We build rehabilitation equipment and sell it through dealers to clinics.
They ask for a powered hip and knee exoskeleton for gait training over ground, supplied with two forearm crutches.

1. Wearers are 1.55 to 1.90 m tall, up to 100 kg, and up to 410 mm across the hips. Staff refit it between patients by hand.
2. Each hip and knee gives 39 N·m continuously, 80 N·m at peak and 171 degrees a second.
3. Hips bend 105 degrees forward and 25 back, knees 0 to 105. Ankles move 20 degrees each way, and the toes must not drop in the swing.
4. It runs 3 hours at a mean draw of 80 W from 48 V, never above 60 V. The battery is changed without tools.
5. Wearer and therapist can both reach a stop. If it is pressed, or the supply or a drive part fails, a standing wearer must not sink down.
6. The control must know what force each limb exerts, and when heel and toe touch the floor.
7. At most 700 mm wide at its widest setting, to pass clinic doors, and 25 kg with crutches.
8. It is put on sitting. Clinics have stools 330 mm wide and chairs 450 mm wide; we want both.
9. No joint may trap a finger. IEC 60601-1 and IEC 80601-2-78 apply.
10. The foot takes 1,000 N, the whole wearer on one leg.
11. Dealers reach fuses, plugs and drives with hand tools. Cloth that touches the limbs comes off for washing.
12. We plan 150 a year, at a unit cost of 15,000 euros and no more than 60,000 euros of tooling in all.

We assemble and test in house, and have a small machine shop. Our suppliers cast, forge, mould, print, laminate fibre, extrude, cut and bend sheet, sew, and populate boards.

---

## What the wearer's body asks

Thigh and shank are each about 0.245 of body height: 380 mm at 1.55 m and 466 mm at 1.90 m. I let both links run from 370 to 490 mm in 5 mm steps. The space between the hip drives runs from 320 to 460 mm.

The worst moment is not the drive's 80 N·m peak. It comes at a locked knee, whose brake and gear friction slip at about 140 N·m. The links are sized for that.

## Main choices

| Question | Chosen | Rejected, and why |
|---|---|---|
| Motor | Beside the gear, by belt | In line: at 100 to 1 it needs about 39 / (100 × 0.72) = 0.54 N·m, so a larger motor, and even on the housing's bare 20 mm boss it reaches at least 20 + 30 = 50 mm, past the 48 mm cover |
| Knee brake | On the gear's input shaft | On the motor: a broken belt frees the knee. At the joint: it must hold 105 N·m itself; but only there does it hold if the reducer fails, so point 5 below turns to it |
| Ankle | Sprung | Powered: two more drives of about 2.4 kg take an estimated 22 kg past 25 kg |
| Covers | Printed | Moulded: four white covers and four black discs all differ. Eight moulds at an estimated 10,000 euros exceed the tooling sum |

## One drive, used four times

A 40-tooth pulley drives one of 49 teeth, and a size 20 strain wave gear adds 100 to 1: 122.5 in all.

| Need at the joint | What the drive gives |
|---|---|
| 39 N·m continuous | 0.44 × 122.5 × 0.72 = 38.8 N·m, with 28% of losses |
| 80 N·m peak | The reducer's peak rating. The motor must give 0.91 N·m, twice its rating, for short times |
| 171 degrees a second | 3,500 / 122.5 × 6 = 171, down to the battery's 39 V |

At peak the belt pulls 0.91 / 0.0191 = 48 N. The reducer's crossed roller bearing carries the joint, so the two 6900 bearings see only the input shaft. One is fixed in the housing; the other floats in the arm.

The motor hangs below the joint's axis on a slotted plate, which tensions the belt. The cover stands 48 mm out, so the widest setting is 2 × (266 + 48) = 628 mm.

## When the power goes

Each knee has a spring-applied brake of 1 N·m, or 100 N·m at the joint. Take 490 mm links and 1,000 N on one leg, with the weight over the ankle. At 20 degrees of bend the knee lies 490 × sin 10° = 85 mm off the load line, which asks for 85 N·m. It holds. With the weight on the heel sensor, 40 mm further back, 85 + 40 / 2 = 105 N·m needs the gear's friction too; the lock that point 5 asks for must bear that alone. A deeper bend needs the other leg or the crutches.

The hips have no brakes. At a stop their servo drives, while their 5 V supply lasts, short the windings, which slows the trunk but doesn't hold it; the crutches do. The stop button sits on the left flank of the back unit, by the handle.

## Links that lengthen

A 25 mm tube slides in a sleeve. A spring plunger finds the hole, a cam lever closes the slit collar, and a key in a groove stops turning and pulling out. At full length 44 mm of tube stays in the sleeve. At an index hole the tube keeps about 9,400 mm⁴, so 140 N·m gives 140,000 × 12.5 / 9,400 = 186 MPa. That calls for 7075-T6. The hole's edge sees about three times the plain tube's 156 MPa, close to the yield of 500; fatigue there, and with it the tube's wall, has to be worked out before release.

Hip width uses the same plunger and lever on a flat bar. Hip depth has four seats 20 mm apart and needs a hex key.

A cuff has no room for a lever between limb and tube, and moving its bow takes a key too. The bows are therefore delivered set right back, 24 mm behind their place in the model. Firm foam pads of 12, 24 and 36 mm in sewn covers come in the box, though they aren't in the model yet, and fill the space behind the limb on hook-and-loop.

## Feeling limb and floor

Arm and sleeve are joined by a block with two blades 2.5 mm thick. Load across the link bends them, and strain gauges read it. The arm's prongs stop the block after 0.3 mm. Each foot has a sensor under heel and ball.

## An ankle that springs and stops

Two urethane bumpers return the foot to level at about 0.55 N·m a degree. Foot and plate, some 2.5 kg at 60 mm, droop under 3 degrees.

Two screws end the swing at 25 degrees and can shorten it to 7. With the wearer on the ball of the foot, 1,000 N × 122 mm = 122 N·m. The lever to the screw is 17.6 to 21.9 mm, depending on the swing that is set, so one screw bears up to 6.9 kN.

## Holding the hips' torque at the back

Both hips at peak bend the 5 mm back plate with 160 N·m. Across its 212 mm waist that is 160,000 / (212 × 25 / 6) = 181 MPa. Round its screws and windows I estimate 220 MPa. In 6061-T6 that would leave 275 / 220 = 1.25 against yield, so the plate is of 7075-T6, with about 500 / 220 = 2.3. Twelve M4 screws pass it to both rails of the crossbeam, with a rib of plate under each pair.

## Pieces and how they are made

| Pieces | Material | Process, and what it asks |
|---|---|---|
| Housings, arms, force blocks, lugs, hip brackets, width bars, ankle barrels and uprights, bows | 7075-T6 | Milled: no tooling, round inside corners |
| Sleeves, link tubes | 7075-T6 | Turned from bar; drawn tube, grooved and drilled |
| Back plate, cuff shells, foot plates | 7075-T6 | Laser cut; shells rolled, the back plate's holes drilled in jigs |
| Crossbeam | 6061-T6 | Milled from flat bar |
| Motor plates, strap ears | 6061-T6 | Laser cut, holes drilled in jigs |
| Battery door, service hatch | 5052-H32 | Laser cut |
| Handles | 6063-T6 | Bent soft, then aged |
| Input shafts; ankle axles | Stainless 303; 420 | Turned and ground |
| White covers; discs, finger guards, grip ends | PA12 | Powder printed, painted |
| Back shell; sensor caps | PC-ABS V0; PC-ABS | Moulded with draft. The same cap fits all four joints, 600 a year |
| Pads, belts, straps | Fabric | Cut and sewn |
| Soles, insoles; battery pad, cores of the fill pads | Rubber; foam | Cut from sheet |
| Boards | FR4 | Populated outside |

Reducers, motors, brakes, bearings, belts, pulleys, servo drives, computer, battery, levers, buckles and crutches are bought.

## Cables that bend and stretch

A trunk to each knee must follow both the hip's bend and 120 mm of thigh setting. A flanged grommet on the sleeve parts it into two loops, so that neither robs the other. The lower one is heat-set to 1.25 turns of 26 mm radius. That stores 204 mm of cable, and opens as the thigh is let out. Saddles grip the sensor cables on the arm, so that no pull reaches the plugs of the sensor boards.

## Assembly and dealers' service

A drive grows from the arm: input shaft, reducer, housing, upper link, brake or spacer, pulley, motor and belt. Force block, cover and disc follow. The feet slide into the shanks and the knee units into the thighs. Each finished leg takes two screws at its width bar.

Two thumb screws free the battery. Four screws free the hatch, whose leads are long enough to reach every plug of the power board. Four more free the back shell, and another four the power board, under which the servo drives lie. A key passes through the black disc to the two cover screws behind it, so the joint's encoder stays set. Cuff and back pads are held by hook-and-loop.

## Check against the brief

The model that follows doesn't have the changes named below yet; all of them hold up its release.

1. Fit: met for legs and hips, with 370 to 490 mm links and up to 460 mm between the discs. Not shown for feet: the plate is 260 mm long, a foot at 1.90 m about 0.152 × 1,900 = 289 mm. If a trial shows that the toes need support, a longer plate must be added. Refitting by hand: partly missed, as hip depth needs a key. It needs a slide with plunger and cam lever, like the width's, instead of its seats; whether it bears the hips' locks has to be worked out. The cuffs need no key: their fill pads cover the same 12 + 24 = 36 mm as the bows' holes. With the bows right back, the cuffs of thigh and shank nearly meet at 105 degrees of knee bend; whether they pinch there is to be tested. They touch at about 107 degrees. At the stop's 120 the shank pad's upper edge would come to 145.5 × sin 60° − 91 × cos 60° = 81 mm behind the thigh's axis, where the thigh's pad reaches 15 + 73 + 24 = 112 mm: an overlap of 31 mm, with the limb between. The knees' upper stop must therefore move from 120 to 105 degrees, and the housing's thread for a disc screw at 115 degrees must make room for its pin.
2. Continuous torque: not shown, as 38.8 N·m rounds to 39, with no margin, and rests on estimated losses. It is to be tested with the motor warm under its cover; if it falls short, the motor must be larger. Speed: 171 degrees a second by calculation down to the battery's 39 V, for which the motor is wound, also with no margin; what leads and servo drives take of the voltage has to be measured, and the winding set to it. Wound for 48 V, it would leave 171 × 39 / 48 = 139 degrees a second there. Whether the servo drives bear the 48 / 39 = 1.23 times the current that this winding draws is to be tested. Whether the motor reaches the peak is to be tested.
3. Travel: met, with hips 120 and 30 degrees, knees 0 to 120 and ankles 25 each way; the drives only creep over their last 5 degrees, so also up to a straight knee. With the stop that point 1 asks for, the knees keep 0 to 105, and creep from 100 on. Toe droop is to be tested.
4. Running time: 271 Wh / 80 W = 3.4 hours, if the mean draw holds; to be tested. Voltage: the full battery gives 54.6 V, and a chopper acts from 57.5 V; that this keeps it below 60 V is to be tested. Battery change: met.
5. Stop within reach: there is one button, on the left; whether a wearer with crutches in hand reaches it in time is to be tested. Not sinking: partly missed. The brakes hold a knee bent up to 20 degrees on one leg with the weight over the ankle, also with a broken belt, but not if the reducer itself fails. The hips rely on the crutches. Each hip and knee needs a spring-applied lock between housing and output arm, which at the knees replaces the brake. It must slip before it overloads the links, which are sized for 140 N·m; its load has to be worked out, and from the hips' locks the thickness of the back plate. Together with the cuffs' fill pads and all other changes named here the four may add 3 kg at most.
6. Sensing: provided at all four links and both feet; accuracy to be tested.
7. Width: met at 628 mm, without the crutches. Mass: the pieces add up to an estimated 22 kg with crutches. That is under 25 kg, but without the fill pads and the changes named here; to be weighed with them.
8. Seat: stools met, with 376 mm between the tails of the hip drives at the narrowest, or 23 mm to spare a side; that the cables behind the hips hang clear of the stool is to be tested. So is whether the thigh cuffs, which reach 24 mm lower with the bows right back, clear the stool's front edge. Chairs of 450 mm missed: the wearer sits on the front edge. The hip motors must stand above the axis instead; whether forearms, discs and cables then clear is to be tested.
9. Fingers: missed. A guard closes each disc's slot, but at all four drives the arm swings 5 mm under the tail, and the ankle's gaps have no guard. Flexible gaiters must cover the ankles; their shape has to be worked out. With the hip motors above the axis, as point 8 asks, and the knee motors pointing forward, no arm crosses a tail; the gap left at full hip bend, and whether crutches and cables clear the knee motors, are to be tested. Standards: to be tested.
10. Foot load: to be tested. The weak spots are the 4 mm wall beside the ankle's stop screws and the root of the lug that meets them.
11. Service and washing: met. The instep straps come off with a key.
12. Cost: not costed; unit cost and tooling sum have to be worked out before release. One common drive, printed covers and only two moulded parts serve it.

One more point needs a trial. At the longest thigh the knee's curl passes the shank's arm by an estimated 1.5 mm.

design.py (build123d, millimetres) builds the pieces and their assembly, and ends with product, the parts list, where each made piece names the folder of its shop programs. Its other words: bodies: what moves as one, the first standing still; joins: how the copies of a body hold; joints: a tree, each at 0 in the pose drawn; stops: copies that meet at the end of a range; couples: gears, screws, belts and cables; cables: drawn only; order: each copy with the way it comes from, and how far; show: about six seconds of the product at work; stands: false if it is held, hung or bolted down; beside: lies by the product; bends: pressed aside as the other moves; carries: the load of its use; yearly: how many are made in a year; spec: the ratings, loads, sizes and flows of such a product; drives: what moves each axis; balances: it walks, flies, swims or balances. Part 1 of 5:

FILE: design.py
"""Powered hip and knee exoskeleton for gait training, with its two forearm crutches.

Four like drives bend the hips and knees. In each, a flat motor turns a strain wave gear through a toothed
belt, 122.5 to 1 in all. Without power, brakes lock the knees. The ankles are sprung both ways.
Hip width and depth, thighs and shanks are set by hand.
"""

import math
from collections import namedtuple
from functools import cache

from build123d import *


RIGHT, LEFT = -1, 1
SIDES = (RIGHT, LEFT)
SIDE_NAME = {RIGHT: "right", LEFT: "left"}
LEAD = 0.5  # lead-in chamfer of seats, pilots and shaft ends
FIT, PRESS, TIGHT = 0.02, 0.01, 0.02  # play of a pilot or hub; interference of a bearing on its shaft (m5), and of a pin or ring in aluminium
PITCH = {2: 0.4, 3: 0.5, 4: 0.7, 5: 0.8, 6: 1, 10: 1.5}
CORE = {2: 1.6, 3: 2.5, 4: 3.3, 5: 4.2, 6: 5, 10: 8.5}
CLEAR = {2: 2.4, 3: 3.4, 4: 4.5, 5: 5.5, 6: 6.6}
M3_SEAT, STUD_HOLE = 6, 5.3
DRAFT, POST_D = 1, 7  # draft of the mouldings, and screw posts in plastics
SUNK = 2.24  # an ISO 10642 head, in screw diameters

LEAN = 7
HIP_FLEX = {RIGHT: 36, LEFT: 19}
KNEE_FLEX = {RIGHT: 28, LEFT: 46}
HIP_RANGE, KNEE_RANGE, ANKLE_SWING = (-30, 120), (0, 120), 25

# Fit to the wearer
HIP_X, HIP_X_RANGE = 201, (196, 266)  # middle to the rim of a hip cover: 320 to 460 between the discs
THIGH, SHANK, LINK_RANGE, SET_STEP = 380, 440, (370, 490), 5
ANKLE_H = 115

# Drive. X runs down the link, Z is the joint's axis and points outward, Z 0 is the rim of the white cover
DISC_R, TIP_X, TIP_R, FLANK_R = 58, 138, 45, 400
FLANGE_Z, SKIRT_Z, SKIRT_R = -8, -18, 56
DECK_R, DECK_Z, BOSS_D, BOSS_Z, LIP_D = 48, 16, 30, 20, 17
RING_ROOM_D, RING_ROOM_Z = 91, 2
RELIEF_D, RELIEF_Z, DECK_POCKET_W, DECK_POCKET_SPAN, DECK_POCKET_Z = (28, 51), 12.5, 9, 28, 4.5  # pockets for lightness, over the gear and in the deck
WELL_D, WELL_Z, VENT_D, VENT_PCD, VENTS = 65, -6, 4, 46, 14  # the motor draws its air through the well's floor
PILLAR_D, PILLAR_SPOTS, PILLAR_THREAD = 10, ((56, 29.5), (66, 33.5)), (4, 10)
RIM_R = 52.5  # circle of the cover screws and cable ways
COVER_ANGLE, COVER_TIP_X, COVER_SEAT_Z = 148, 133, -4
DISC_ANGLES, WAY_ANGLE, WAY_D = (70, 115, 162), 92, 6
STOP_R, STOP_D, STOP_LEAD, BUFFER_D = 51.5, 6, 13, 8.5
FORK_PCR, FORK_SCREWS, FORK_DOWELS, DOWEL_D, DOWEL_DEPTH, DOWEL_SLIP = 41.5, (-45, -15, 15, 45), (-30, 30), 5, 9, 5.05
SOCKET_R, SOCKET_Z, SOCKET_ANGLE, TRUNK_SPOT = 37.5, 10, 100, (46, 43)
# Push-pull plugs: diameters of nose and grip, length outside; then the socket's back, front and mouth from its screw
TRUNK_PLUG = dict(nose=12, grip=15, out=38, back=8, front=6, mouth=12)  # size 2
LOOP_PLUG = dict(nose=8, grip=11, out=24, back=4, front=4, mouth=14)
PLUG_IN = 8

# Reducer, to the sizes of an SHF-20-100 unit
GEAR_RATIO = 100
RING_D, RING_PCD, RING_Z, OUTPUT_Z, FLEX_BORE = 90, 84, -2, -19, 50
SPLINE_D, SPLINE_PCD, SPLINE_Z, SPLINE_SEAT_Z = 70, 62, 9.5, 13
RING_SCREWS, SPLINE_SCREWS = 12, 16
SPLINE_SEAL, RING_SEAL = (54, 1), (72, 1)

# Input shaft in two 6900 bearings: the outer is tight in the housing and slips on the shaft, the inner is tight on the shaft and floats in the arm
BEARING_BORE, BEARING_D, BEARING_W = 10, 22, 6
BEARING_SEAT, FLOATING_SEAT = BEARING_D - TIGHT, BEARING_D + 0.01
INNER_BEARING_Z, OUTER_BEARING_Z, END_PLAY = -18, 12, 0.3
SHOULDER_D, WAVE_BORE, WAVE_Z, SHAFT_TOP = 13, 11, -8, 37
KEY_W, KEY_L, KEY_Z, KEY_DEPTH, FLAT_DEPTH, FLAT_L = 3, 12, 1, 1.8, 0.5, 8

# Motor and HTD 3M belt
BELT_PITCH, BELT_TEETH, BELT_W, BELT_T, PITCH_LINE = 3, 105, 6, 1.2, 0.38
MOTOR_TEETH, INPUT_TEETH, PULLEY_W, PULLEY_RIM = 40, 49, 7, 2.5
GROOVE_R, GROOVE_DEPTH, GROOVE_FLANK, TOOTH_TIP_R = 0.91, 1.28, 15, 0.3
MOTOR_PULLEY = dict(teeth=MOTOR_TEETH, bore=8, hub_d=18, hub=5.5, screw=3)
INPUT_PULLEY = dict(teeth=INPUT_TEETH, bore=BEARING_BORE, hub=0, screw=4)
MOTOR_PULLEY_Z, INPUT_PULLEY_Z, PULLEY_FLANGE = 30, 37.5, 1
MOTOR_D, ROTOR_D, MOTOR_L, MOTOR_Z, MOTOR_PILOT, MOTOR_PCD = 68, 60, 30, 25, 22, 40
PLATE_T, TENSION = 4, 1.5

# Spring-applied brake on the input shaft of each knee. Its 1 N m is 100 at the joint; with the gear's friction it slips at about 140, which the gear still bears
BRAKE_D, BRAKE_TOP, BRAKE_PCD, BRAKE_EAR, BRAKE_THREAD = 56, 28.5, 80, (16, 3), (4, 9)
BRAKE_HUB_D, BRAKE_HUB_Z, BRAKE_KEY_L = 22, (21, INPUT_PULLEY_Z - PULLEY_W - PULLEY_FLANGE), 8

# Output arm
ARM_Z, HUB_Z, NECK_W, NECK_X, ARM_W, ARM_END = -30, -27, 46, 70, 54, 226
HUB_D, HUB_RIM_Z, HUB_X = 93, -16.5, 34  # its rim is centred on the reducer's outer ring
RAIL_X, RAIL_Z, CHANNEL_X, CHANNEL_HALF, FLOOR_Z, FORK_GAP = (62, 173), -13, (68, 163), 15, -27, 0.3
LUG_X, LUG_W, LUG_Z = (46, 55), 14, -9.5
HUB_POCKET_D, HUB_POCKET_Z = 69, -22.5  # for lightness, inside the reducer's O-ring
RECESS_D, RECESS_Z, MAGNET_D, MAGNET_H, MAGNET_Z = 48, -25, 6, 2.5, -26.5

# White cover: height, top end, lower end, top radius, lower radius
COVER_WALL = 2.2
COVER_ROWS = [(0, -58, 138, 58, 45), (4, -57.8, 137.8, 57.8, 44.8), (9, -57.4, 137.5, 57.4, 44.5), (15, -56.6, 137, 56.6, 44), (21, -55.3, 136, 55.3, 43),
              (27, -53, 134.5, 53, 41.5), (32, -49.5, 132.5, 50, 39.5), (37, -43, 129.5, 44.5, 36.5), (41, -34, 125, 38, 32), (44, -23, 119.5, 30, 26.5),
              (46, -10, 113.5, 22, 20), (47.3, 6, 107, 14.5, 13), (48, 24, 100, 7, 6)]

# Black disc over the joint's inner side, and the board in it
LID_Z, LID_EDGE_Z, CROWN_Z, LID_ROUND, APRON_X = -31, -35, -36, 7, (8, 30, 80)
LID_WALL_R, LID_SPIGOT_Z, LID_SEAT_Z, SLOT_LEAD, KEY_HOLE = (54.2, SKIRT_R - 0.1), -15, -30, 29, 4
THRUST_R, THRUST_GAP, THRUST_OPENING = (25, 33), 0.3, 9  # a ring in the disc, open for the board's lead, that slides on the arm's hub when the wearer leans on it
GUARD_R, GUARD_GAP, GUARD_TAB, GUARD_SCREW_X, GUARD_THREAD = 56.3, 0.3, 2.5, 61, (3, 7)  # the band that turns with the arm
BOARD_T, JOINT_BOARD_D, JOINT_BOARD_PCR, LIMIT_R, LEAD_GROOVE = 1.6, 44, 16, 15, 1.2
REFLECTOR, REFLECTOR_LEAD = (5, 2), 4  # it passes 0.7 over the limit switch, and trips it 5 degrees before the range ends, where the drive only creeps

# Force sensor and its cap: height, length, width, corner radius
TUBE_Z, SENSOR_X, SENSOR_L, SENSOR_W, SENSOR_Z = -10, 186, 72, 33, (-31, 6.5)
WINDOW_L, BLADE_T, TUBE_WAY, SENSOR_STEP, GAUGE = 18, 2.5, 26.5, (-17, -26), (14, 7, 0.3)
FOOT_T, FOOT_SCREWS, FOOT_THREAD, POST_THREAD = 6, ((-28.5, 21.5), (-18, 21.5)), (5, 11.5), (2, 4.5)
FOOT_DOWEL_D, FOOT_DOWEL_Y, FOOT_DOWEL_DEPTH = 3, 24, 6  # two dowels hold the sensor's free end within 0.1 of the middle between the prongs
CUFF_X, CUFF_SCREW_Y, CUFF_THREAD, CAP_POST = 22, 12, (5, 7), (14, 22)
SENSOR_BOARD, SENSOR_POSTS, POST_H, SENSOR_PLUG_X, GAUGE_PLUG_X = (56, 33), ((13, 13), (24, -13)), 1, -2, -14
CAP_WALL, CAP_SEAT_Z = 2, -26.5
# A saddle squeezes each cable's rubber grommet onto a prong of the arm, so that no pull or flexing reaches the plug
SADDLE, SADDLE_Y, SADDLE_HOLES, SADDLE_THREAD, GROMMET_D, GROMMET_L, GRIPPED_H = (20, 6, 10.5), 24, 14, (3, 7), 9, 21, 8.2
CAP_ROWS = [(-12, 90, 60, 20), (-8, 89.6, 59.6, 20), (-3, 89, 59, 20), (2, 88, 58, 20), (7, 85.5, 55.5, 19.5), (11, 81.5, 51.5, 18.5),
            (14, 76, 46, 17), (16.3, 68, 38, 14.5), (17.8, 57, 28, 11), (18.6, 44, 18, 7), (19, 30, 8, 3)]

# Telescope
BORE_D, TUBE_D, TUBE_BORE, TUBE_TOP = 25, 24.95, 20, 140
SLEEVE_X, SLEEVE_SEAT_D, SLEEVE_D, STEP_D, COLLAR_D, NOSE_D = (SENSOR_X + WINDOW_L / 2, 304), 29, 33, 37, 44, 36
STEP_X, COLLAR_X = 256, (270, 296)
PIN_X, PIN_SEAT, PIN_D, PIN_HOLE, PIN_REACH, PIN_THREAD, PIN_STROKE = 276, 21, 3, 3.2, 10.8, 8.3, 3.5
GROOVE_W, GROOVE_FLOOR, SLEEVE_SCREW_HOLE = 4.2, 11.2, 4.1
CLAMP_X, CLAMP_R, CLAMP_GRIP, CLAMP_SPOT, SLIT_W, SLIT_L = 290, 17.3, 13.5, 11.5, 3, 56
HINGE_W, HINGE_R = 4, 14.5  # opposite the slit a groove leaves 2 of wall, about which the collar closes
CAM_Z, CAM_R, CAM_FLATS, CLIP_X, CLIP_EYE, CLIP_W = 16.5, 6, 8.5, 244, 23, 8
EYE_FLANGE = 10, 1.5  # on a thigh the clip's eye squeezes a flanged grommet onto the trunk, so that hip bight and knee curl each keep their length
SPIGOT_D, SPIGOT_HOLE = TUBE_BORE - 0.25, (10, 18)
# Against fatigue the knee lug's spigot flares by two radii into a collar, and that by a third into the lug: under 100 MPa with rated torque and the frame's weight
FLARE_RISE, FLARE_L, FLARE_R, MOUTH_D, LUG_COLLAR_D, LUG_COLLAR_L = 1.2, 5, (15, 1.2, 3), 24.2, 24.8, 5  # the tube's mouth clears the flare
END_X, SPIGOT_L, SOCKET_DEPTH, CROSS_PIN = 60, 30, 28, 15  # a tube shows up to END_X above the next axis

# Knee lug and hip bracket
FORK_R, FORK_SPAN, FORK_Z, FORK_SEAT_Z, FORK_SEAT_D = (30, 48.5), 55, 26, 20, 10.5
LUG_NECK, LUG_TOP, RISER_X, RISER_R = 40, 28, -51.5, 3
LUG_TUBE_Z, BRACKET_W, BRACKET_Z, BAR_SEAT_Z, BAR_SCREW_Y, CLIP_THREAD = 13, 48, 10, 14, 11, (5, 9)
DEPTH_STEP, DEPTH_SEATS = 20, 4  # seats for the width bar: the hip axis lies 56 to 116 ahead of the back pad

# Ankle
BARREL_D, BARREL_W, ANKLE_SOCKET_D, BARREL_TOP, SOCKET_NECK = 52, 28, 38, 29, 36
BUSH_D, BUSH_FLANGE, BUSH_L, BUSH_Z = 18, 24, 12, 9
AXLE_D, AXLE_PRESS, AXLE_PLAY, AXLE_HEAD, AXLE_THREAD, END_WASHER = 16, 0.03, 0.03, (20, 2), (5, 10), (22, 3.5)
# Two lugs of the upright run in pockets of the barrel: the upper between two stop screws, the lower between two bumpers
ANKLE_LUG_R, ANKLE_LUG_W, POCKET_Z, SPRUNG_LUG = 16.8, 8, -1.5, 6  # the lower lug; the angle is that of its round ends
# The upper lug has flat flanks, which lie square to the screws at a swing of STOP_TAPER. The screws' flat balls follow them 9 degrees either way, so that the swing
# is set from 7 to 25 degrees; screwed right in, they still fill their threads. They bear the whole wearer on the ball of the foot
STOP_LUG_X, STOP_LUG_Z, STOP_LUG_ROUNDS, STOP_FLANK, STOP_TAPER, STOP_ROOT_R = (-29, -15), -1, (2, 3), 13.5, 16, 3
STOP_ROOM_R, STOP_ROOM_W, STOP_ROOM_X, STOP_ROOM_Z = (13, 30), 37, -9.5, 0.5
STOP_SCREW, STOP_THREAD, STOP_SCREW_L, STOP_BALL_D, STOP_PAD_D = (-19.5, -5), (10, 14), 16, 7, 6
BUMPER_W, BUMPER_END, BUMPER_SET = 9, 95, 1  # about 0.55 N m a degree either way
UPRIGHT_W, UPRIGHT_RISE, UPRIGHT_Z, BLOCK_H, BLOCK_W, BLOCK_Z, BLOCK_SCREW_Y, BLOCK_THREAD = 46, 6.5, (-30, -15), 24, 62, -3, (-22, 0, 22), (6, 12)

# Foot. x is 0 on its middle line, y is 0 under the ankle
TOE, HEEL, FOOT_X, HEEL_W, WAIST_W, BALL_W, BALL_Y = 185, 75, 84, 76, 82, 102, 122
SOLE_T, FOOT_PLATE_T, INSOLE_T = 3, 6, 2
EAR_Y, EAR_W, EAR_T, EAR_X, EAR_Z, EAR_HOLE_Z, EAR_ROUND = 47, 26, 8, 57, 40, 29, 10
EAR_SCREW_Y, EAR_THREAD = 7, (4, 7.5)
INSTEP_W, INSTEP_T, INSTEP_TILT, INSTEP_RISE, INSTEP_TAIL = 45, 3, 25, 34, 12
PLATE_SLOT_W, PLATE_SLOTS = 10, ((7.5, -147, -174), (22.5, -98, -168), (37.5, -98, -132), (22.5, 50, 56))  # for lightness, where little bends the plate: x, and y from and to
PRESSURE_D, PRESSURE_SPOTS = 26, ((0, 40), (0, -BALL_Y))

WEB_W, WEB_T, PAD_T, SHELL_T, CUFF_FLAT, STRAP_Z = 25, 1.5, 5, 2.5, 30, 26
SEAM_IN, SEAM_W, SEAM_DEPTH, PATCH_IN = 7, 1, 0.25, 12
# The free ends of the straps let the cuffs out to 650 and 500 round, the belts to 1100 and 1250. tail: turn and length of one that is doubled and stands off;
# laid: how far round one lies back on its strap; patch: the angles between which the cloth is doubled under the buckles
THIGH_CUFF = dict(radius=73, height=135, opening=243, buckle=290, patch=(262, 320), tail=(8, 75))
SHANK_CUFF = dict(radius=52, height=125, opening=228, buckle=270, patch=(240, 305), laid=40)
SHELL_H, SHELL_WRAP, SHELL_NOTCH, SHELL_SCREW_ANGLES, SHELL_SCREW_Z = 80, 110, (12, 16), (28, 64), 7
BOW_W, BOW_T, BOW_WRAP, BOW_FLAT, BOW_HOLES = 26, (10, 8.5, 5.5), 80, (-44, 29), range(-36, 25, CUFF_SCREW_Y)  # thickness at root, middle and tip
UPPER_BELT = dict(radius=112, flat=44, gap=6, height=66, z=190, strap=-6, buckle=281, patch=(271, 301), laid=150)
LOWER_BELT = dict(radius=120, flat=84, gap=84, height=80, z=114, strap=20, buckle=299, patch=(280, 318), laid=115)
BUCKLE_L, BUCKLE_W, BUCKLE_T, BUCKLE_SLOT, BUCKLE_GRIP = 54, 33, 9, 1, 7
LADDER_X, LADDER_R = -22.5, 1.5  # the bar of a buckle's tongue, round which a strap is pulled tight
BELT_SCREW_X, BELT_WASHER_D, BELT_WASHER_T, LUMBAR_PAD = 12, 15, 2, (44, 136, 152)  # the pad: width, height, middle

# Back unit. X runs to the wearer's right, Y up from the hip axis
BACK_Y, BACK_T = 66, 5
BEAM_L, BEAM_H, BEAM_WALL, BAR_L, BAR_H, BAR_T, BAR_PLAY = 270, 56, 8.5, 205, 40, 12, 0.1
BEAM_WINDOW = 150, 30  # through the crossbeam, for lightness
# The back plate carries the trunk's moment down to both rails of the crossbeam, by a rib under each pair of screws. Its windows lie between the ribs
PLATE_WINDOW, PLATE_WINDOW_Y, BEAM_SCREW_PITCH, BEAM_SCREW_PAIRS, PLATE_WAIST, PLATE_ROOT_R = (30, 24), -6, 50, 6, 106, 20
WIDTH_CLAMP_X, WIDTH_PIN_X, WIDTH_PIN_Y, NUT_SLOT = 118, 90, 13, 8.2
BAR_HOLE_DEPTH, BAR_THREAD, BEAM_THREAD = 4, (6, 16), (4, 10)
PACK_Y, PACK_HALF, PACK_Z, PACK_CORNER, PACK_ROUND, PACK_WALL = (30, 258), (108, 94), 98, 26, 12, 2.5
HEAD_W, HEAD_Y, HEAD_Z, HEAD_ROUND, GLAND_Z, GLAND_HOLE = 76, 296, 68, 6, 44, 25.5
CONDUIT_Y, CONDUIT_D, P_CLIP_REACH = 273, 15, 17
P_CLIP_BORE, P_CLIP_T = 14, 2  # screwed down, it squeezes the conduit onto its two trunks, so that no pull reaches the power board
ARCH_R, ARCH_TURN, ARCH_TILT, ARCH_D, RIB_D, RIB_PITCH, ARCH_IN = 75, 70, 38, 17, 19, 4, (6, 18)  # the corrugated arch; ARCH_IN: its straight in the gland
PACK_SCREWS, CHANNEL_WAYS, CHANNEL_W, PACK_SEAT_Z = ((99, 64), (58, 251)), ((1, 0), (0, 1)), 10, 8
BATTERY, BAY_Y, BAY_Z, DOOR, DOOR_SCREW_X = (148, 74, 72), 88, 24, (178, 86, 3), 82
BATTERY_PAD, BATTERY_SOCKET_X, BATTERY_SOCKET = (80, 40, 3), -30, (30, 16)  # off centre, so that the battery seats one way round only
SERVO, SERVO_X, SERVO_Y, SERVO_HOLES = (41, 64, 18), (-66, -22, 22, 66), 182, 56
SERVO_PLUG_X, SERVO_PLUG_Y, SERVO_PLUG_Z = 12, 30, BACK_T + 10.5
POWER_BOARD, POWER_HOLES, POWER_Y, SPACER_L = (160, 100), (132, 90), 184, 28
POWER_PLUGS = dict(battery=(-74, -22), charge=(-72, 34), stop=(6, -5), switch=(24, -5), computer=(74, 20), brake=(26, -16))
# Each joint has a lane on the power board, with plugs for its servo drive's supply, phases and feedback, and for its trunk's phases and signals
LANE_X, LANE_PLUGS = (-46.5, -15.5, 15.5, 46.5), dict(supply=(0, -43), phases=(-6.8, 43), feedback=(11.2, 11), motor=(6.5, 31), signals=(3.9, 11))
BRAKE_PLUGS = dict(drive=(-9.5, 12.5), trunk=(-9.5, 20.6))  # in the two outer lanes, which are the knees'
RESISTOR_Y, RESISTOR, RESISTOR_HOLES = 256, (27, 14, 2), (18.3, 19.8)
HATCH, HATCH_Y, HATCH_OPENING, HATCH_HOLES, STANDOFF = (162, 108, 2), 187, (140, 92), (151, 72), (4.2, 8)
COMPUTER, COMPUTER_HOLES, COMPUTER_Y, PANEL_Y, PANEL_X = (86, 54), (78, 46), 171, 216, 50
# The stop button lies on the left flank, by the handle: wearer and therapist reach it there, and no backrest or wall does. Its hole is IEC 60947-5-1
STOP_BUTTON_Y, STOP_BUTTON_Z, STOP_BUTTON_HOLE, STOP_BUTTON_DEPTH = 198, 64, 22.3, 38
HANDLE_D, HANDLE_BEND, HANDLE_HOLE, HANDLE_TAB = 16, 36, 9, 22
HANDLE_PATH = ((97, 238), (147, 238), (164, 116), (110, 88))
BACK_PADS, BACK_PAD_T = ((200, 92, 22), (150, 32, 242)), 10  # width, height, middle

# Cables
TRUNK_D, LEAD_D, WIRE_D, POWER_D = 7, 2, 3, 5
GROMMET_BORE = 0.94  # in diameters of its cable
# Middle, radius and height of the bights in which the cables hang, right hip first. They last for full bend at the longest setting
LOOP_BIGHTS = (186, 92, 60, -68), (194, 135, 58, -30), (164, 122, 70, 35), (144, 108, 65, -9)
# The conduit's slack, as points and directions behind the back unit's right side: 320 from arch to clip, which at the widest and deepest setting lie 286 apart
CONDUIT_BIGHT = ((112, 150, 146), (0.1, -1, 0.3)), ((190, 56, 122), (1, -1, -0.8))
TRUNK_BIGHTS = (180, 125, 70, -92), (195, 165, 75, -60)  # they reach round the hip cover at full bend
# Before its plug each knee's trunk is heat-set to a curl, like a spiral cord. It opens as the thigh is let out, and takes the slack back inside the circle of the shank's cap.
# It winds outward, away from the shank's arm: radius, turns and pitch; then the radius and angle at which the trunk nears it
CURL_R, CURL_TURNS, CURL_PITCH, KNEE_BIGHT = 26, 1.25, 12, (125, 130)

CRUTCH_STAND = {RIGHT: (-390, -315, 3, 4, -27), LEFT: (145, -735, 12.5, 1.5, -11)}
FERRULE, CRUTCH_JOINT, CRUTCH_HEAD_Z, GRIP_Z, GRIP_L, GRIP_D, GRIP_RISE = (44, 62), 378, 810, 885, 105, 32, 8
FOREARM_L, FOREARM_BEND, FOREARM_D, BUTTON_D = 215, 20, 92, 22


# ---------------------------------------------------------------- sizes that follow from the others

def polar(radius, angle, x=0):
    return x + radius * math.cos(math.radians(angle)), radius * math.sin(math.radians(angle))


def circle_of(diameter, count, first=0, x=0):
    return [polar(diameter / 2, first + 360 * i / count, x) for i in range(count)]


def both(spots):
    """Spots and their twins across the X axis."""
    return [(x, way * y) for x, y in spots for way in (1, -1)]


def across(spots):
    """Spots and their twins across the Y axis."""
    return [(way * x, y) for x, y in spots for way in (1, -1)]


def corners(size, y=0):
    return [(i * size[0] / 2, y + j * size[1] / 2) for i in (1, -1) for j in (1, -1)]


def pulley_d(teeth):
    return round(teeth * BELT_PITCH / math.pi - 2 * PITCH_LINE, 2)


BELT_SPAN = (BELT_TEETH - (MOTOR_TEETH + INPUT_TEETH) / 2) * BELT_PITCH / 2
MOTOR_X = round(BELT_SPAN - ((INPUT_TEETH - MOTOR_TEETH) * BELT_PITCH / math.pi) ** 2 / (8 * BELT_SPAN), 2)
DOWEL_SEAT, STOP_SEAT = DOWEL_D - TIGHT, STOP_D - TIGHT
SPLINE_SPOTS = circle_of(SPLINE_PCD, SPLINE_SCREWS)
MAGNET_SEAT = MAGNET_D + 0.1, MAGNET_Z + MAGNET_H - RECESS_Z
RING_SPOTS = circle_of(RING_PCD, RING_SCREWS, 15)
MOTOR_SPOTS = circle_of(MOTOR_PCD, 3, 60)
COVER_SPOTS = [*both([polar(RIM_R, COVER_ANGLE)]), (COVER_TIP_X, 0)]
DISC_SPOTS = both([polar(RIM_R, a) for a in DISC_ANGLES])
WAY_SPOTS = [*both([polar(RIM_R, WAY_ANGLE)]), polar(RIM_R, 180)]
STOP_SPOTS = both([polar(STOP_R, abs(a) + STOP_LEAD) for a in sorted({*HIP_RANGE, *KNEE_RANGE})])
SOCKET_SPOTS = both([TRUNK_SPOT, polar(SOCKET_R, SOCKET_ANGLE, MOTOR_X)])
VENT_SPOTS = circle_of(VENT_PCD, VENTS, x=MOTOR_X)
DECK_THREADS = [polar(FORK_PCR, a) for a in sorted({(m + a) % 360 for m in (90, 180, 270) for a in FORK_SCREWS})]
DECK_DOWELS = [polar(FORK_PCR, m + a) for m in (90, 180, 270) for a in FORK_DOWELS]
BRAKE_SPOTS = both([(0, BRAKE_PCD / 2)])
# Keyways of the input shaft, for wave generator and brake: the shaft's diameter, the key's length and its middle
KEYWAYS = (WAVE_BORE, KEY_L, KEY_Z), (BEARING_BORE, BRAKE_KEY_L, sum(BRAKE_HUB_Z) / 2)
FORK_SPOTS = [polar(FORK_PCR, 180 + a) for a in FORK_SCREWS]
FORK_DOWEL_SPOTS = [polar(FORK_PCR, 180 + a) for a in FORK_DOWELS]
SENSOR_FEET = both(FOOT_SCREWS)
ARM_THREADS = [(SENSOR_X + x, y) for x, y in SENSOR_FEET]
FOOT_DOWELS = both([(sum(x for x, _ in FOOT_SCREWS) / 2, FOOT_DOWEL_Y)])
ARM_DOWELS = [(SENSOR_X + x, y) for x, y in FOOT_DOWELS]
SADDLE_SPOTS = across([(SADDLE_HOLES / 2, 0)])
ARM_SADDLE_SPOTS = both([(SENSOR_X + SENSOR_PLUG_X + x, SADDLE_Y) for x, _ in SADDLE_SPOTS])
GROMMET_Z = OUTPUT_Z + GRIPPED_H / 2
CAP_SPOTS = both([CAP_POST])
ARM_CAP_SPOTS = [(SENSOR_X + x, y) for x, y in CAP_SPOTS]
GUARD_Z = LID_EDGE_Z + LID_ROUND + GUARD_GAP, SKIRT_Z - GUARD_GAP
CUFF_SPOTS = both([(CUFF_X, CUFF_SCREW_Y)])
JOINT_BOARD_SPOTS = both([(0, JOINT_BOARD_PCR)])
INDEX_X = [PIN_X - TUBE_TOP - s for s in range(0, LINK_RANGE[1] - LINK_RANGE[0] + 1, SET_STEP)]
SHOULDER_X = -END_X - LUG_COLLAR_L
THIGH_TUBE_L = LINK_RANGE[0] + SHOULDER_X - TUBE_TOP
SHANK_TUBE_L = LINK_RANGE[0] - END_X - TUBE_TOP + SOCKET_DEPTH
ANKLE_PIN_X = SOCKET_DEPTH - END_X - CROSS_PIN
PLATE_TOP = SOLE_T + FOOT_PLATE_T
UPRIGHT_END = ANKLE_H - PLATE_TOP
BLOCK_MIDDLE = (UPRIGHT_Z[0] + BLOCK_Z) / 2
BAR_Y = BACK_Y + BACK_T + (BAR_T + BAR_PLAY) / 2
BAR_SEATS = [BAR_Y + DEPTH_STEP * i for i in range(DEPTH_SEATS)]
BRACKET_L = round(BAR_SEATS[-1]) + BAR_T
BEAM_T = BAR_T + BAR_PLAY + BEAM_WALL
BAR_SLOT = [WIDTH_CLAMP_X - x - BAR_SEAT_Z for x in HIP_X_RANGE]
BAR_HOLES = both([(WIDTH_PIN_X - x - BAR_SEAT_Z, WIDTH_PIN_Y) for x in range(HIP_X_RANGE[0], HIP_X_RANGE[1] + 1, SET_STEP)])
BEAM_SPOTS = both([(BEAM_SCREW_PITCH * (i - (BEAM_SCREW_PAIRS - 1) / 2), (BEAM_H + BAR_H) / 4) for i in range(BEAM_SCREW_PAIRS)])
SERVO_SPOTS = [(x, SERVO_Y + way * SERVO_HOLES / 2) for x in SERVO_X for way in (1, -1)]
SPACER_SPOTS = corners(POWER_HOLES, POWER_Y)
RESISTOR_SPOTS = corners(RESISTOR_HOLES, RESISTOR_Y)[::3]
PACK_SPOTS = across(PACK_SCREWS)
BELT_SPOTS = across([(BELT_SCREW_X, belt["z"] + belt["strap"]) for belt in (UPPER_BELT, LOWER_BELT)])
HANDLE_SPOTS = [tuple(Vector(a) + (Vector(b) - Vector(a)).normalized() * HANDLE_HOLE)[:2] for a, b in (HANDLE_PATH[:2], HANDLE_PATH[:1:-1])]


def leg_drop(side):
    thigh = HIP_FLEX[side] - LEAN
    return THIGH * math.cos(math.radians(thigh)) + SHANK * math.cos(math.radians(thigh - KNEE_FLEX[side]))


HIP_Z = ANKLE_H + leg_drop(RIGHT)
HEEL_LIFT = {RIGHT: 0, LEFT: math.degrees(math.asin((HIP_Z - leg_drop(LEFT)) / math.hypot(ANKLE_H, TOE)) - math.atan2(ANKLE_H, TOE))}
TOES_UP = {s: KNEE_FLEX[s] + LEAN - HIP_FLEX[s] - HEEL_LIFT[s] for s in SIDES}


# ---------------------------------------------------------------- features

def level(z):
    return Plane.XY.offset(z)


def above(spots, z):
    """Mouths of holes, or seats of screws, on a face that looks along +Z."""
    return [Pos(x, y, z) for x, y in spots]


def below(spots, z):
    return [Pos(x, y, z) * Rot(180, 0, 0) for x, y in spots]


def facing(point, way):
    return Location(Plane(point, z_dir=way))


@cache
def turned(*outline):
    """A solid of revolution about Z from (radius, z) corners."""
    with BuildPart() as part:
        with BuildSketch(Plane.XZ):
            Polygon(*outline, align=None)
        revolve(axis=Axis.Z)
    return part.part


def holes(mouths, *steps, lead=0, point=False):
    """Stepped holes: (diameter, depth) from the mouth down, with a lead-in, and a drill's point if blind."""
    outline, top = [(0, 0)], 0
    for d, depth in steps:
        outline += [(d / 2 + lead, 0), (d / 2, -lead)] if lead and not top else [(d / 2, -top)]
        outline.append((d / 2, -depth))
        top = depth
    outline.append((0, -top - point * steps[-1][0] / 2 / math.tan(math.radians(59))))
    with Locations(*mouths):
        add(turned(*outline), mode=Mode.SUBTRACT)


def core_depth(size, depth):
    return round(depth + 2 * PITCH[size], 1)


def blind_threads(mouths, size, depth):
    holes(mouths, (size, depth), (CORE[size], core_depth(size, depth)), point=True)


def sunk_holes(mouths, size, depth):
    holes(mouths, (CLEAR[size], depth), lead=(SUNK * size - CLEAR[size]) / 2)


def disc(diameter, z0, z1, spots=((0, 0),), mode=Mode.ADD):
    with Locations(*above(spots, (z0 + z1) / 2)):
        Cylinder(diameter / 2, abs(z1 - z0), mode=mode)


def block(x, y, z, mode=Mode.ADD):
    """A box between two values on each axis."""
    with Locations((sum(x) / 2, sum(y) / 2, sum(z) / 2)):
        Box(abs(x[1] - x[0]), abs(y[1] - y[0]), abs(z[1] - z[0]), mode=mode)


def drafted(outline, z0, z1, draft=DRAFT, mode=Mode.ADD):
    """An outline that narrows as it rises, or with a negative draft widens."""
    extrude(level(z0) * outline, amount=z1 - z0, dir=(0, 0, 1), taper=draft, mode=mode)


def wide(size):
    return -size / 2, size / 2


def near(vertices, spots):
    return [min(vertices, key=lambda v: math.hypot(v.X - x, v.Y - y)) for x, y in spots]


def sector(radius, start, end):
    with BuildSketch() as sketch:
        with BuildLine():
            ThreePointArc(*(polar(radius, a) for a in (start, (start + end) / 2, end)))
            Polyline(polar(radius, end), (0, 0), polar(radius, start))
        make_face()
    return sketch.sketch


def bean(radius, half, width):
    """A curved slot or lug about Z, half so many degrees to either side of X."""
    with BuildSketch() as sketch:
        SlotArc(Edge.make_three_point_arc(*(polar(radius, a) for a in (-half, 0, half))), width)
    return sketch.sketch


def egg(x0, x1, r0, r1):
    """The outline of a drive: two round ends joined by crowned flanks."""
    top, tip = Vector(x0 + r0, 0), Vector(x1 - r1, 0)
    span = (tip - top).length
    along = ((FLANK_R - r0) ** 2 - (FLANK_R - r1) ** 2 + span ** 2) / (2 * span)
    centre = top + Vector(along, -math.sqrt((FLANK_R - r0) ** 2 - along ** 2))
    flank = [centre + (p - centre).normalized() * FLANK_R for p in (top, (top + tip) / 2, tip)]
    other = [Vector(p.X, -p.Y) for p in flank]
    with BuildSketch() as sketch:
        with BuildLine():
            ThreePointArc(flank[0], (x0, 0), other[0])
            ThreePointArc(*other)
            ThreePointArc(other[2], (x1, 0), flank[2])
            ThreePointArc(*flank[::-1])
        make_face()
    return sketch.sketch


def rounded_polygon(points):
    """A face from (x, y, corner radius) points."""
    with BuildSketch() as sketch:
        Polygon(*(p[:2] for p in points), align=None)
        for x, y, radius in points:
            if radius:
                fillet(near(sketch.vertices(), [(x, y)]), radius)
    return sketch.sketch


def insets(heights, halves, wall):
    """For each row of a dome, how far its inner skin lies below and inside the outer one."""
    last = len(heights) - 1
    slopes = [math.atan2(halves[max(i - 1, 0)] - halves[min(i + 1, last)], heights[min(i + 1, last)] - heights[max(i - 1, 0)]) for i in range(last + 1)]
    return [(wall * math.sin(a) if i else wall / 2, wall * math.cos(a)) for i, a in enumerate(slopes)]


# ---------------------------------------------------------------- drive

def make_drive_housing():
    with BuildPart() as housing:
        with BuildSketch(level(FLANGE_Z)):
            add(egg(-DISC_R, TIP_X, DISC_R, TIP_R))
        extrude(amount=-FLANGE_Z)
        with BuildSketch(level(SKIRT_Z)):
            Circle(DISC_R)
            Circle(SKIRT_R, mode=Mode.SUBTRACT)
        extrude(amount=FLANGE_Z - SKIRT_Z)
        disc(2 * DECK_R, 0, DECK_Z)
        disc(BOSS_D, DECK_Z, BOSS_Z)
        with BuildSketch():
            for way in (1, -1):
                first, second = (Vector(x, way * y) for x, y in PILLAR_SPOTS)
                SlotCenterPoint((first + second) / 2, second, PILLAR_D)
        extrude(amount=MOTOR_Z)
        with BuildSketch(level(WELL_Z)):
            with Locations((MOTOR_X, 0)):
                SlotCenterToCenter(2 * TENSION, WELL_D)
        extrude(amount=-WELL_Z, mode=Mode.SUBTRACT)
        disc(RING_ROOM_D, FLANGE_Z, RING_ROOM_Z, mode=Mode.SUBTRACT)
        holes(below([(0, 0)], RING_ROOM_Z), (SPLINE_D, SPLINE_Z - RING_ROOM_Z), lead=LEAD)
        holes(below([(0, 0)], SPLINE_Z), (BEARING_SEAT, OUTER_BEARING_Z + BEARING_W - SPLINE_Z), (LIP_D, BOSS_Z - SPLINE_Z), lead=LEAD)
        add(tube_of(*RELIEF_D[::-1], SPLINE_Z, RELIEF_Z), mode=Mode.SUBTRACT)
        extrude(level(DECK_POCKET_Z) * bean(FORK_PCR, DECK_POCKET_SPAN, DECK_POCKET_W), amount=DECK_Z, mode=Mode.SUBTRACT)
        holes(above(SPLINE_SPOTS, DECK_Z), (M3_SEAT, DECK_Z - SPLINE_SEAT_Z), (CLEAR[3], DECK_Z - SPLINE_Z))
        holes(above(DECK_THREADS, DECK_Z), (6, DECK_Z - RING_ROOM_Z))
        holes(above(DECK_DOWELS, DECK_Z), (DOWEL_SEAT, DOWEL_DEPTH), lead=LEAD, point=True)
        blind_threads(above(both(PILLAR_SPOTS), MOTOR_Z), *PILLAR_THREAD)
        blind_threads(above(BRAKE_SPOTS, DECK_Z), *BRAKE_THREAD)
        holes(below(STOP_SPOTS, FLANGE_Z), (STOP_SEAT, -FLANGE_Z), lead=LEAD)
        holes(below(COVER_SPOTS + SOCKET_SPOTS, FLANGE_Z), (M3_SEAT, COVER_SEAT_Z - FLANGE_Z), (CLEAR[3], -FLANGE_Z))
        holes(below(DISC_SPOTS, FLANGE_Z), (3, -FLANGE_Z))
        holes(below(WAY_SPOTS, FLANGE_Z), (WAY_D, -FLANGE_Z))
        holes(below(VENT_SPOTS, FLANGE_Z), (VENT_D, WELL_Z - FLANGE_Z))
    return housing.part


def guard_mouths(off=0):
    return [facing((GUARD_SCREW_X, y, sum(GUARD_Z) / 2), (0, y, 0)) for y in wide(NECK_W + 2 * off)]


def make_output_arm():
    """A channel that carries the force sensor on its rails. The two prongs beyond them stop the sensor at an overload, and hold its cap and cables."""
    fork, neck, half = SENSOR_W / 2 + FORK_GAP, NECK_W / 2, ARM_W / 2
    with BuildPart() as arm:
        with BuildSketch(level(ARM_Z)) as outline:
            Circle(HUB_D / 2)
            Polygon((0, -neck), (NECK_X, -neck), (TIP_X, -half), (ARM_END, -half), (ARM_END, half), (TIP_X, half), (NECK_X, neck), (0, neck), align=None)
            with Locations((ARM_END, 0)):
                RectangleRounded(2 * (ARM_END - CHANNEL_X[1]), 2 * fork, 5.5, mode=Mode.SUBTRACT)
            fillet(near(outline.vertices(), both([(HUB_X, neck)])), 12)
            fillet(near(outline.vertices(), both([(NECK_X, neck), (TIP_X, half)])), 100)
            fillet(near(outline.vertices(), both([(ARM_END, half)])), 7)
        extrude(amount=RAIL_Z - ARM_Z)
        for x in ((-DISC_R, RAIL_X[0]), (RAIL_X[1], ARM_END)):
            block(x, wide(2 * DISC_R), (OUTPUT_Z, RAIL_Z), Mode.SUBTRACT)
        channel = [(CHANNEL_X[0], CHANNEL_HALF, 9), (TIP_X, fork, 100), (ARM_END, fork, 0)]
        extrude(level(FLOOR_Z) * rounded_polygon([*((x, -y, r) for x, y, r in channel), *channel[::-1]]), amount=RAIL_Z - FLOOR_Z, mode=Mode.SUBTRACT)
        block((-DISC_R, HUB_X), wide(2 * DISC_R), (ARM_Z, HUB_Z), Mode.SUBTRACT)
        disc(RECESS_D, HUB_Z, RECESS_Z, mode=Mode.SUBTRACT)
        with BuildSketch(level(OUTPUT_Z)):  # the rim, which runs out into the stop lug
            Circle(HUB_D / 2)
            Polygon((RING_D / 2, -10), (LUG_X[0] + 1.2, -LUG_W / 2), (LUG_X[0] + 1.2, LUG_W / 2), (RING_D / 2, 10), align=None)
        extrude(amount=HUB_RIM_Z - OUTPUT_Z)
        with BuildSketch(level(OUTPUT_Z)):
            with Locations((sum(LUG_X) / 2, 0)):
                RectangleRounded(LUG_X[1] - LUG_X[0], LUG_W, 1)
        extrude(amount=LUG_Z - OUTPUT_Z)
        holes(above([(0, 0)], HUB_RIM_Z), (RING_D + FIT, HUB_RIM_Z - OUTPUT_Z), lead=LEAD)
        seat = INNER_BEARING_Z + BEARING_W
        disc(HUB_POCKET_D, HUB_POCKET_Z, OUTPUT_Z, mode=Mode.SUBTRACT)
        disc(BOSS_D, HUB_POCKET_Z, seat)
        holes(above([(0, 0)], seat), (FLOATING_SEAT, BEARING_W + END_PLAY), (LIP_D, BEARING_W + END_PLAY + 1), lead=LEAD)
        holes(above(RING_SPOTS, OUTPUT_Z), (3, OUTPUT_Z - ARM_Z))
        blind_threads(above(ARM_THREADS, RAIL_Z), *FOOT_THREAD)
        holes(above(ARM_DOWELS, RAIL_Z), (FOOT_DOWEL_D - TIGHT, FOOT_DOWEL_DEPTH), lead=0.3, point=True)
        blind_threads(above(ARM_SADDLE_SPOTS, OUTPUT_Z), *SADDLE_THREAD)
        blind_threads(guard_mouths(), *GUARD_THREAD)
        holes(below(ARM_CAP_SPOTS, ARM_Z), (M3_SEAT, CAP_SEAT_Z - ARM_Z), (CLEAR[3], OUTPUT_Z - ARM_Z))
        holes(below([(0, 0)], RECESS_Z), MAGNET_SEAT)
    return arm.part


def make_finger_guard():
    """Turns with the arm and closes the disc's slot, so that no finger gets between the arm and the slot's ends."""
    with BuildPart() as guard:
        with BuildSketch(level(GUARD_Z[0])):
            Circle(DISC_R)
            Rectangle(GUARD_SCREW_X + 5, NECK_W + 2 * GUARD_TAB, align=(Align.MIN, Align.CENTER))
            Circle(GUARD_R, mode=Mode.SUBTRACT)
            Rectangle(NECK_X, NECK_W, align=(Align.MIN, Align.CENTER), mode=Mode.SUBTRACT)
        extrude(amount=GUARD_Z[1] - GUARD_Z[0])
        holes(guard_mouths(GUARD_TAB), (CLEAR[3], GUARD_TAB))
    return guard.part


def pulley_screw_z(pulley):
    """In the hub, or where there is none, between the teeth."""
    return PULLEY_W + PULLEY_FLANGE + pulley["hub"] / 2 if pulley["hub"] else PULLEY_W / 2


def pulley_screw_r(pulley):
    return (pulley["hub_d"] if pulley["hub"] else pulley_d(pulley["teeth"])) / 2


def shaft_outline():
    seat, slip, hub, top = (BEARING_BORE + PRESS) / 2, (BEARING_BORE - PRESS) / 2, (WAVE_BORE - FIT) / 2, INNER_BEARING_Z + BEARING_W
    return [(0, INNER_BEARING_Z), (seat - LEAD, INNER_BEARING_Z), (seat, INNER_BEARING_Z + LEAD), (seat, top), (SHOULDER_D / 2, top), (SHOULDER_D / 2, WAVE_Z),
            (hub, WAVE_Z), (hub, SPLINE_Z), (slip, SPLINE_Z + 1), (slip, SHAFT_TOP - LEAD), (slip - LEAD, SHAFT_TOP), (0, SHAFT_TOP)]


def make_input_shaft():
    flat = INPUT_PULLEY_Z - pulley_screw_z(INPUT_PULLEY)
    with BuildPart() as shaft:
        add(turned(*shaft_outline()))
        for diameter, length, z in KEYWAYS:
            with BuildSketch(Plane.YZ.offset(diameter / 2 - KEY_DEPTH)):
                with Locations((0, z)):
                    SlotOverall(length, KEY_W, rotation=90)
            extrude(amount=KEY_W, mode=Mode.SUBTRACT)
        block((BEARING_BORE / 2 - FLAT_DEPTH, BEARING_BORE), wide(BEARING_BORE), (flat - FLAT_L / 2, flat + FLAT_L / 2), Mode.SUBTRACT)
    return shaft.part


def make_motor_plate():
    with BuildPart() as plate:
        with BuildSketch():
            add(rounded_polygon([(-43, -35, 5), (-18, -42, 8), (28, -17, 16), (28, 17, 16), (-18, 42, 8), (-43, 35, 5)]))
            with Locations(*((x - MOTOR_X, y) for x, y in both(PILLAR_SPOTS))):
                SlotCenterToCenter(2 * TENSION, CLEAR[4], mode=Mode.SUBTRACT)
        extrude(amount=PLATE_T)
        holes(below([(0, 0)], 0), (MOTOR_PILOT, PLATE_T), lead=LEAD)
        sunk_holes(above(MOTOR_SPOTS, PLATE_T), 4, PLATE_T)
    return plate.part


@cache
def cover_body(wall=0):
    steps = insets([row[0] for row in COVER_ROWS], [row[3] for row in COVER_ROWS], wall)
    with BuildPart() as body:
        loft([level(z - down) * egg(x0 + off, x1 - off, r0 - off, r1 - off) for (z, x0, x1, r0, r1), (down, off) in zip(COVER_ROWS, steps)])
    return body.part


def socket_places(knee, side):
    """The trunk's socket, at the rear, then that of the sensor loop. X points out along the plug."""
    angle = SOCKET_ANGLE * (-side if knee else side)
    return [Pos(TRUNK_SPOT[0], side * TRUNK_SPOT[1]) * Rot(0, 0, 90 * side), Pos(*polar(SOCKET_R, angle, MOTOR_X)) * Rot(0, 0, angle)]


def insert_bores(spots, z, height):
    """The seats of M3 inserts, cored on up the boss."""
    with Locations(*above(spots, z)):
        add(turned((0, 0), (2, 0), (2, 5), (1.7, 5.3), (1.7 - height * math.tan(math.radians(DRAFT / 2)), height), (0, height)), mode=Mode.SUBTRACT)


@cache
def cover_room():
    with BuildPart() as bosses:
        with BuildSketch():
            with Locations(*(Pos(x, y) * Rot(0, 0, math.degrees(math.atan2(y, x))) for x, y in COVER_SPOTS)):
                Circle(POST_D / 2)
                Rectangle(10, POST_D, align=(Align.MIN, Align.CENTER))
        extrude(amount=COVER_ROWS[-1][0])
        holes(below(COVER_SPOTS, 0), (4, 7))
    with BuildPart() as room:
        add(cover_body(COVER_WALL))
        add(bosses.part, mode=Mode.SUBTRACT)
    return room.part


def notch(place, width, height, corner, depth):
    """An opening in a rim, along X of its place."""
    outline = rounded_polygon([(width / 2, -1, 0), (width / 2, height, corner), (-width / 2, height, corner), (-width / 2, -1, 0)])
    extrude(place * Plane.YZ.location * outline, amount=depth, mode=Mode.SUBTRACT)

def white_cover(knee, side):
    """Open where the upper link leaves, and round the two sockets."""
    with BuildPart() as cover:
        add(cover_body())
        add(cover_room(), mode=Mode.SUBTRACT)
        notch(Rot(0, 0, 180 if knee else 90 * side) * Pos(DECK_R - 8, 0, 0), (LUG_NECK if knee else BRACKET_W) + 1, (LUG_TOP if knee else FORK_Z) + 0.5, 0.5, 30)
        for place, plug in zip(socket_places(knee, side), (TRUNK_PLUG, LOOP_PLUG)):
            width = plug["grip"] + 2.8
            notch(place, width, SOCKET_Z + width / 2, width / 2 - 0.2, plug["out"])
    return cover.part


def make_right_hip_cover():
    return white_cover(False, RIGHT)


def make_left_hip_cover():
    return white_cover(False, LEFT)


def make_right_knee_cover():
    return white_cover(True, RIGHT)


def make_left_knee_cover():
    return white_cover(True, LEFT)


def disc_spots(flex):
    """The three screws that the arm never passes, if it bends toward the side flex."""
    return [polar(RIM_R, way * flex * a) for way, a in zip((-1, -1, 1), DISC_ANGLES)]


def way_angle(knee, flex):
    return -flex * WAY_ANGLE if knee else 180


def disc_cover(knee, flex):
    """The black lid over the inner side of a joint, open where the arm swings. Its wall is centred in the housing's skirt, and a key reaches the
    cover's screws through it, so that the encoder stays as it is set. A knee's has an apron in front."""
    first, last = KNEE_RANGE if knee else HIP_RANGE
    edge, rim, (inner, outer) = DISC_R - LID_ROUND, LID_EDGE_Z + LID_ROUND, LID_WALL_R
    with BuildPart() as lid:
        with BuildSketch(Plane.XZ):
            with BuildLine():
                Polyline((0, CROWN_Z), (0, LID_Z), (inner - 2, LID_Z), (inner, LID_Z + 2), (inner, LID_SPIGOT_Z), (outer - LEAD, LID_SPIGOT_Z),
                         (outer, LID_SPIGOT_Z - LEAD), (outer, rim), (DISC_R, rim))
                RadiusArc((DISC_R, rim), (edge, LID_EDGE_Z), LID_ROUND)
                TangentArc((0, CROWN_Z), (edge, LID_EDGE_Z), tangent=(1, 0))
            make_face()
        revolve(axis=Axis.Z)
        with BuildSketch(level(LID_Z)):
            add(sector(DISC_R + 2, *sorted((flex * (first - SLOT_LEAD), flex * (last + SLOT_LEAD)))))
        extrude(amount=-LID_Z, mode=Mode.SUBTRACT)
        if knee:
            root, rise, end = APRON_X
            for start, stop, top, clear in ((root, rise + 10, rim, outer - 1), (root, end, SKIRT_Z, DISC_R + 1.5), (rise, end, FLANGE_Z - GUARD_GAP, DISC_R + 1.5)):
                with BuildSketch(level(LID_Z)):
                    add(egg(-DISC_R - 0.5, TIP_X, DISC_R + 0.5, TIP_R))
                    if top > rim:
                        add(egg(2 - DISC_R, TIP_X - 2.5, DISC_R - 2, TIP_R - 2.5), mode=Mode.SUBTRACT)
                    Circle(clear, mode=Mode.SUBTRACT)
                    with Locations(((start + stop) / 2, -flex * DISC_R)):
                        Rectangle(stop - start, 40, mode=Mode.INTERSECT)
                extrude(amount=top - LID_Z)
        disc(6.4, LID_Z - 1, FLANGE_Z, disc_spots(flex))
        disc(8.6, LID_Z - 1, rim, disc_spots(flex))
        with BuildSketch(level(LID_Z)):
            add(sector(THRUST_R[1], way_angle(knee, flex) + THRUST_OPENING, way_angle(knee, flex) + 360 - THRUST_OPENING))
            Circle(THRUST_R[0], mode=Mode.SUBTRACT)
        extrude(amount=HUB_Z - THRUST_GAP - LID_Z)
        with BuildSketch(level(LID_Z)):  # keeps the board's lead off the arm
            with Locations(Rot(0, 0, way_angle(knee, flex)) * Pos((JOINT_BOARD_D / 2 + DECK_R) / 2, 0)):
                SlotOverall(DECK_R - JOINT_BOARD_D / 2, WIRE_D + 0.2)
        extrude(amount=-LEAD_GROOVE, mode=Mode.SUBTRACT)
        holes(below(disc_spots(flex), CROWN_Z), (M3_SEAT, LID_SEAT_Z - CROWN_Z), (CLEAR[3], FLANGE_Z - CROWN_Z))
        holes(below(COVER_SPOTS[:2], CROWN_Z), (KEY_HOLE, FLANGE_Z - CROWN_Z))
        holes([Rot(0, 0, way_angle(knee, flex)) * p for p in above(JOINT_BOARD_SPOTS, LID_Z)], (3, 3.5))
    return lid.part


def make_right_hip_disc():
    return disc_cover(False, -RIGHT)


def make_left_hip_disc():
    return disc_cover(False, -LEFT)


def make_right_knee_disc():
    return disc_cover(True, RIGHT)


def make_left_knee_disc():
    return disc_cover(True, LEFT)


def bare_board(outline, spots, hole):
    with BuildPart() as board:
        extrude(outline, amount=BOARD_T)
        holes(above(spots, BOARD_T), (hole, BOARD_T))
    return board.part


def make_joint_board():
    """Output encoder on the axis and optical limit switch"""
    with BuildSketch() as outline:
        Circle(JOINT_BOARD_D / 2)
    return bare_board(outline.sketch, JOINT_BOARD_SPOTS, 2.2)


def make_sensor_board():
    """Strain gauge converter and its CAN node"""
    with BuildSketch() as outline:
        RectangleRounded(*SENSOR_BOARD, 2)
    return bare_board(outline.sketch, SENSOR_POSTS, 2.2)


def make_power_board():
    """Fuse, two stop relays, precharge, brake chopper, the plugs of each joint, and the logic supply"""
    with BuildSketch() as outline:
        RectangleRounded(*POWER_BOARD, 3)
    return bare_board(outline.sketch, corners(POWER_HOLES), 3.2)


# ---------------------------------------------------------------- links

SENSOR_MOUTH = facing((SENSOR_L / 2, 0, TUBE_Z), (1, 0, 0))
SEAT_DEPTH = (SENSOR_L - WINDOW_L) / 2 + LEAD


def make_force_sensor():
    """Its upper end is screwed to the arm, its lower end holds sleeve and cuff, and two blades join them, so that all the link's load bends these.
    The gauge on each has a grid toward either end, and reads about 1 microstrain for a newton across the link."""
    (low, high), top, foot = SENSOR_Z, -SENSOR_L / 2, RAIL_X[1] - SENSOR_X
    with BuildPart() as sensor:
        block(wide(SENSOR_L), wide(SENSOR_W), SENSOR_Z)
        block((top, SENSOR_STEP[0]), wide(SENSOR_W), (low, SENSOR_STEP[1]), Mode.SUBTRACT)
        half = [(top, ARM_W / 2, 10), (foot, ARM_W / 2, 3), (foot, SENSOR_W / 2, 4.2), (0, SENSOR_W / 2, 0)]
        extrude(level(RAIL_Z) * rounded_polygon([*((x, -y, r) for x, y, r in half), *half[::-1]]), amount=FOOT_T)
        with BuildSketch(level(low)):
            RectangleRounded(WINDOW_L, SENSOR_W - 2 * BLADE_T, 4.5)
        extrude(amount=high - low, mode=Mode.SUBTRACT)
        disc(5, high, high + POST_H, SENSOR_POSTS)
        holes([SENSOR_MOUTH], (SLEEVE_SEAT_D, SEAT_DEPTH), (TUBE_WAY, SENSOR_L), lead=LEAD)
        holes(above(SENSOR_FEET, RAIL_Z + FOOT_T), (CLEAR[5], FOOT_T))
        holes(below(FOOT_DOWELS, RAIL_Z), (FOOT_DOWEL_D + FIT, FOOT_T), lead=0.3)
        blind_threads(above(SENSOR_POSTS, high + POST_H), *POST_THREAD)
        blind_threads(below(CUFF_SPOTS, low), *CUFF_THREAD)
        holes(below([(CUFF_X, 0)], low), (4, TUBE_Z - low), lead=(SUNK - 1) * 2)
    return sensor.part


def sleeve_outline():
    """Radius and distance from the joint's axis, down the outside."""
    top, end = SLEEVE_X
    seat, shoulder = (SLEEVE_SEAT_D - 0.06) / 2, SENSOR_X + SENSOR_L / 2
    return [(seat - LEAD, top), (seat, top + LEAD), (seat, shoulder), (SLEEVE_D / 2, shoulder), (SLEEVE_D / 2, STEP_X - 2), (STEP_D / 2, STEP_X),
            (STEP_D / 2, COLLAR_X[0] - 4), (COLLAR_D / 2, COLLAR_X[0]), (COLLAR_D / 2, COLLAR_X[1]), (NOSE_D / 2, end)]


SLEEVE_SCREW_MOUTHS = below([(SENSOR_X + CUFF_X, 0)], -SLEEVE_SEAT_D / 2)


def make_sleeve():
    top, end = SLEEVE_X
    with BuildPart() as sleeve:
        with BuildSketch():
            Polygon(*((x, r) for r, x in sleeve_outline()), (end, BORE_D / 2 + LEAD), (end - LEAD, BORE_D / 2), (top, BORE_D / 2), align=None)
        revolve(axis=Axis.X)
        for way in (1, -1):
            holes([facing((PIN_X, way * COLLAR_D / 2, 0), (0, way, 0))], (CLAMP_SPOT, COLLAR_D / 2 - PIN_SEAT), (6, COLLAR_D / 2))
            holes([facing((CLAMP_X, way * COLLAR_D / 2, CLAMP_R), (0, way, 0))], (CLAMP_SPOT, (COLLAR_D - CLAMP_GRIP) / 2), (STUD_HOLE, COLLAR_D / 2))
        with BuildSketch():
            with Locations((end, 0)):
                SlotOverall(2 * SLIT_L, SLIT_W)
        extrude(amount=COLLAR_D, mode=Mode.SUBTRACT)
        with BuildSketch(level(-HINGE_R)):
            with Locations((end, 0)):
                SlotOverall(2 * SLIT_L, HINGE_W)
        extrude(amount=-COLLAR_D, mode=Mode.SUBTRACT)
        holes(SLEEVE_SCREW_MOUTHS, (SLEEVE_SCREW_HOLE, SLEEVE_SEAT_D / 2))
    return sleeve.part


def tube_mouth(length):
    return [(MOUTH_D / 2, length), (MOUTH_D / 2 - 1, length - 1), (TUBE_BORE / 2, length - FLARE_L - LEAD)]


def tube_outline(length, flared):
    end = [(TUBE_D / 2, length), *tube_mouth(length)] if flared else [(TUBE_D / 2, length - LEAD), (TUBE_D / 2 - LEAD, length), (TUBE_BORE / 2, length)]
    return [(TUBE_BORE / 2, 0), (TUBE_D / 2 - LEAD, 0), (TUBE_D / 2, LEAD), *end]
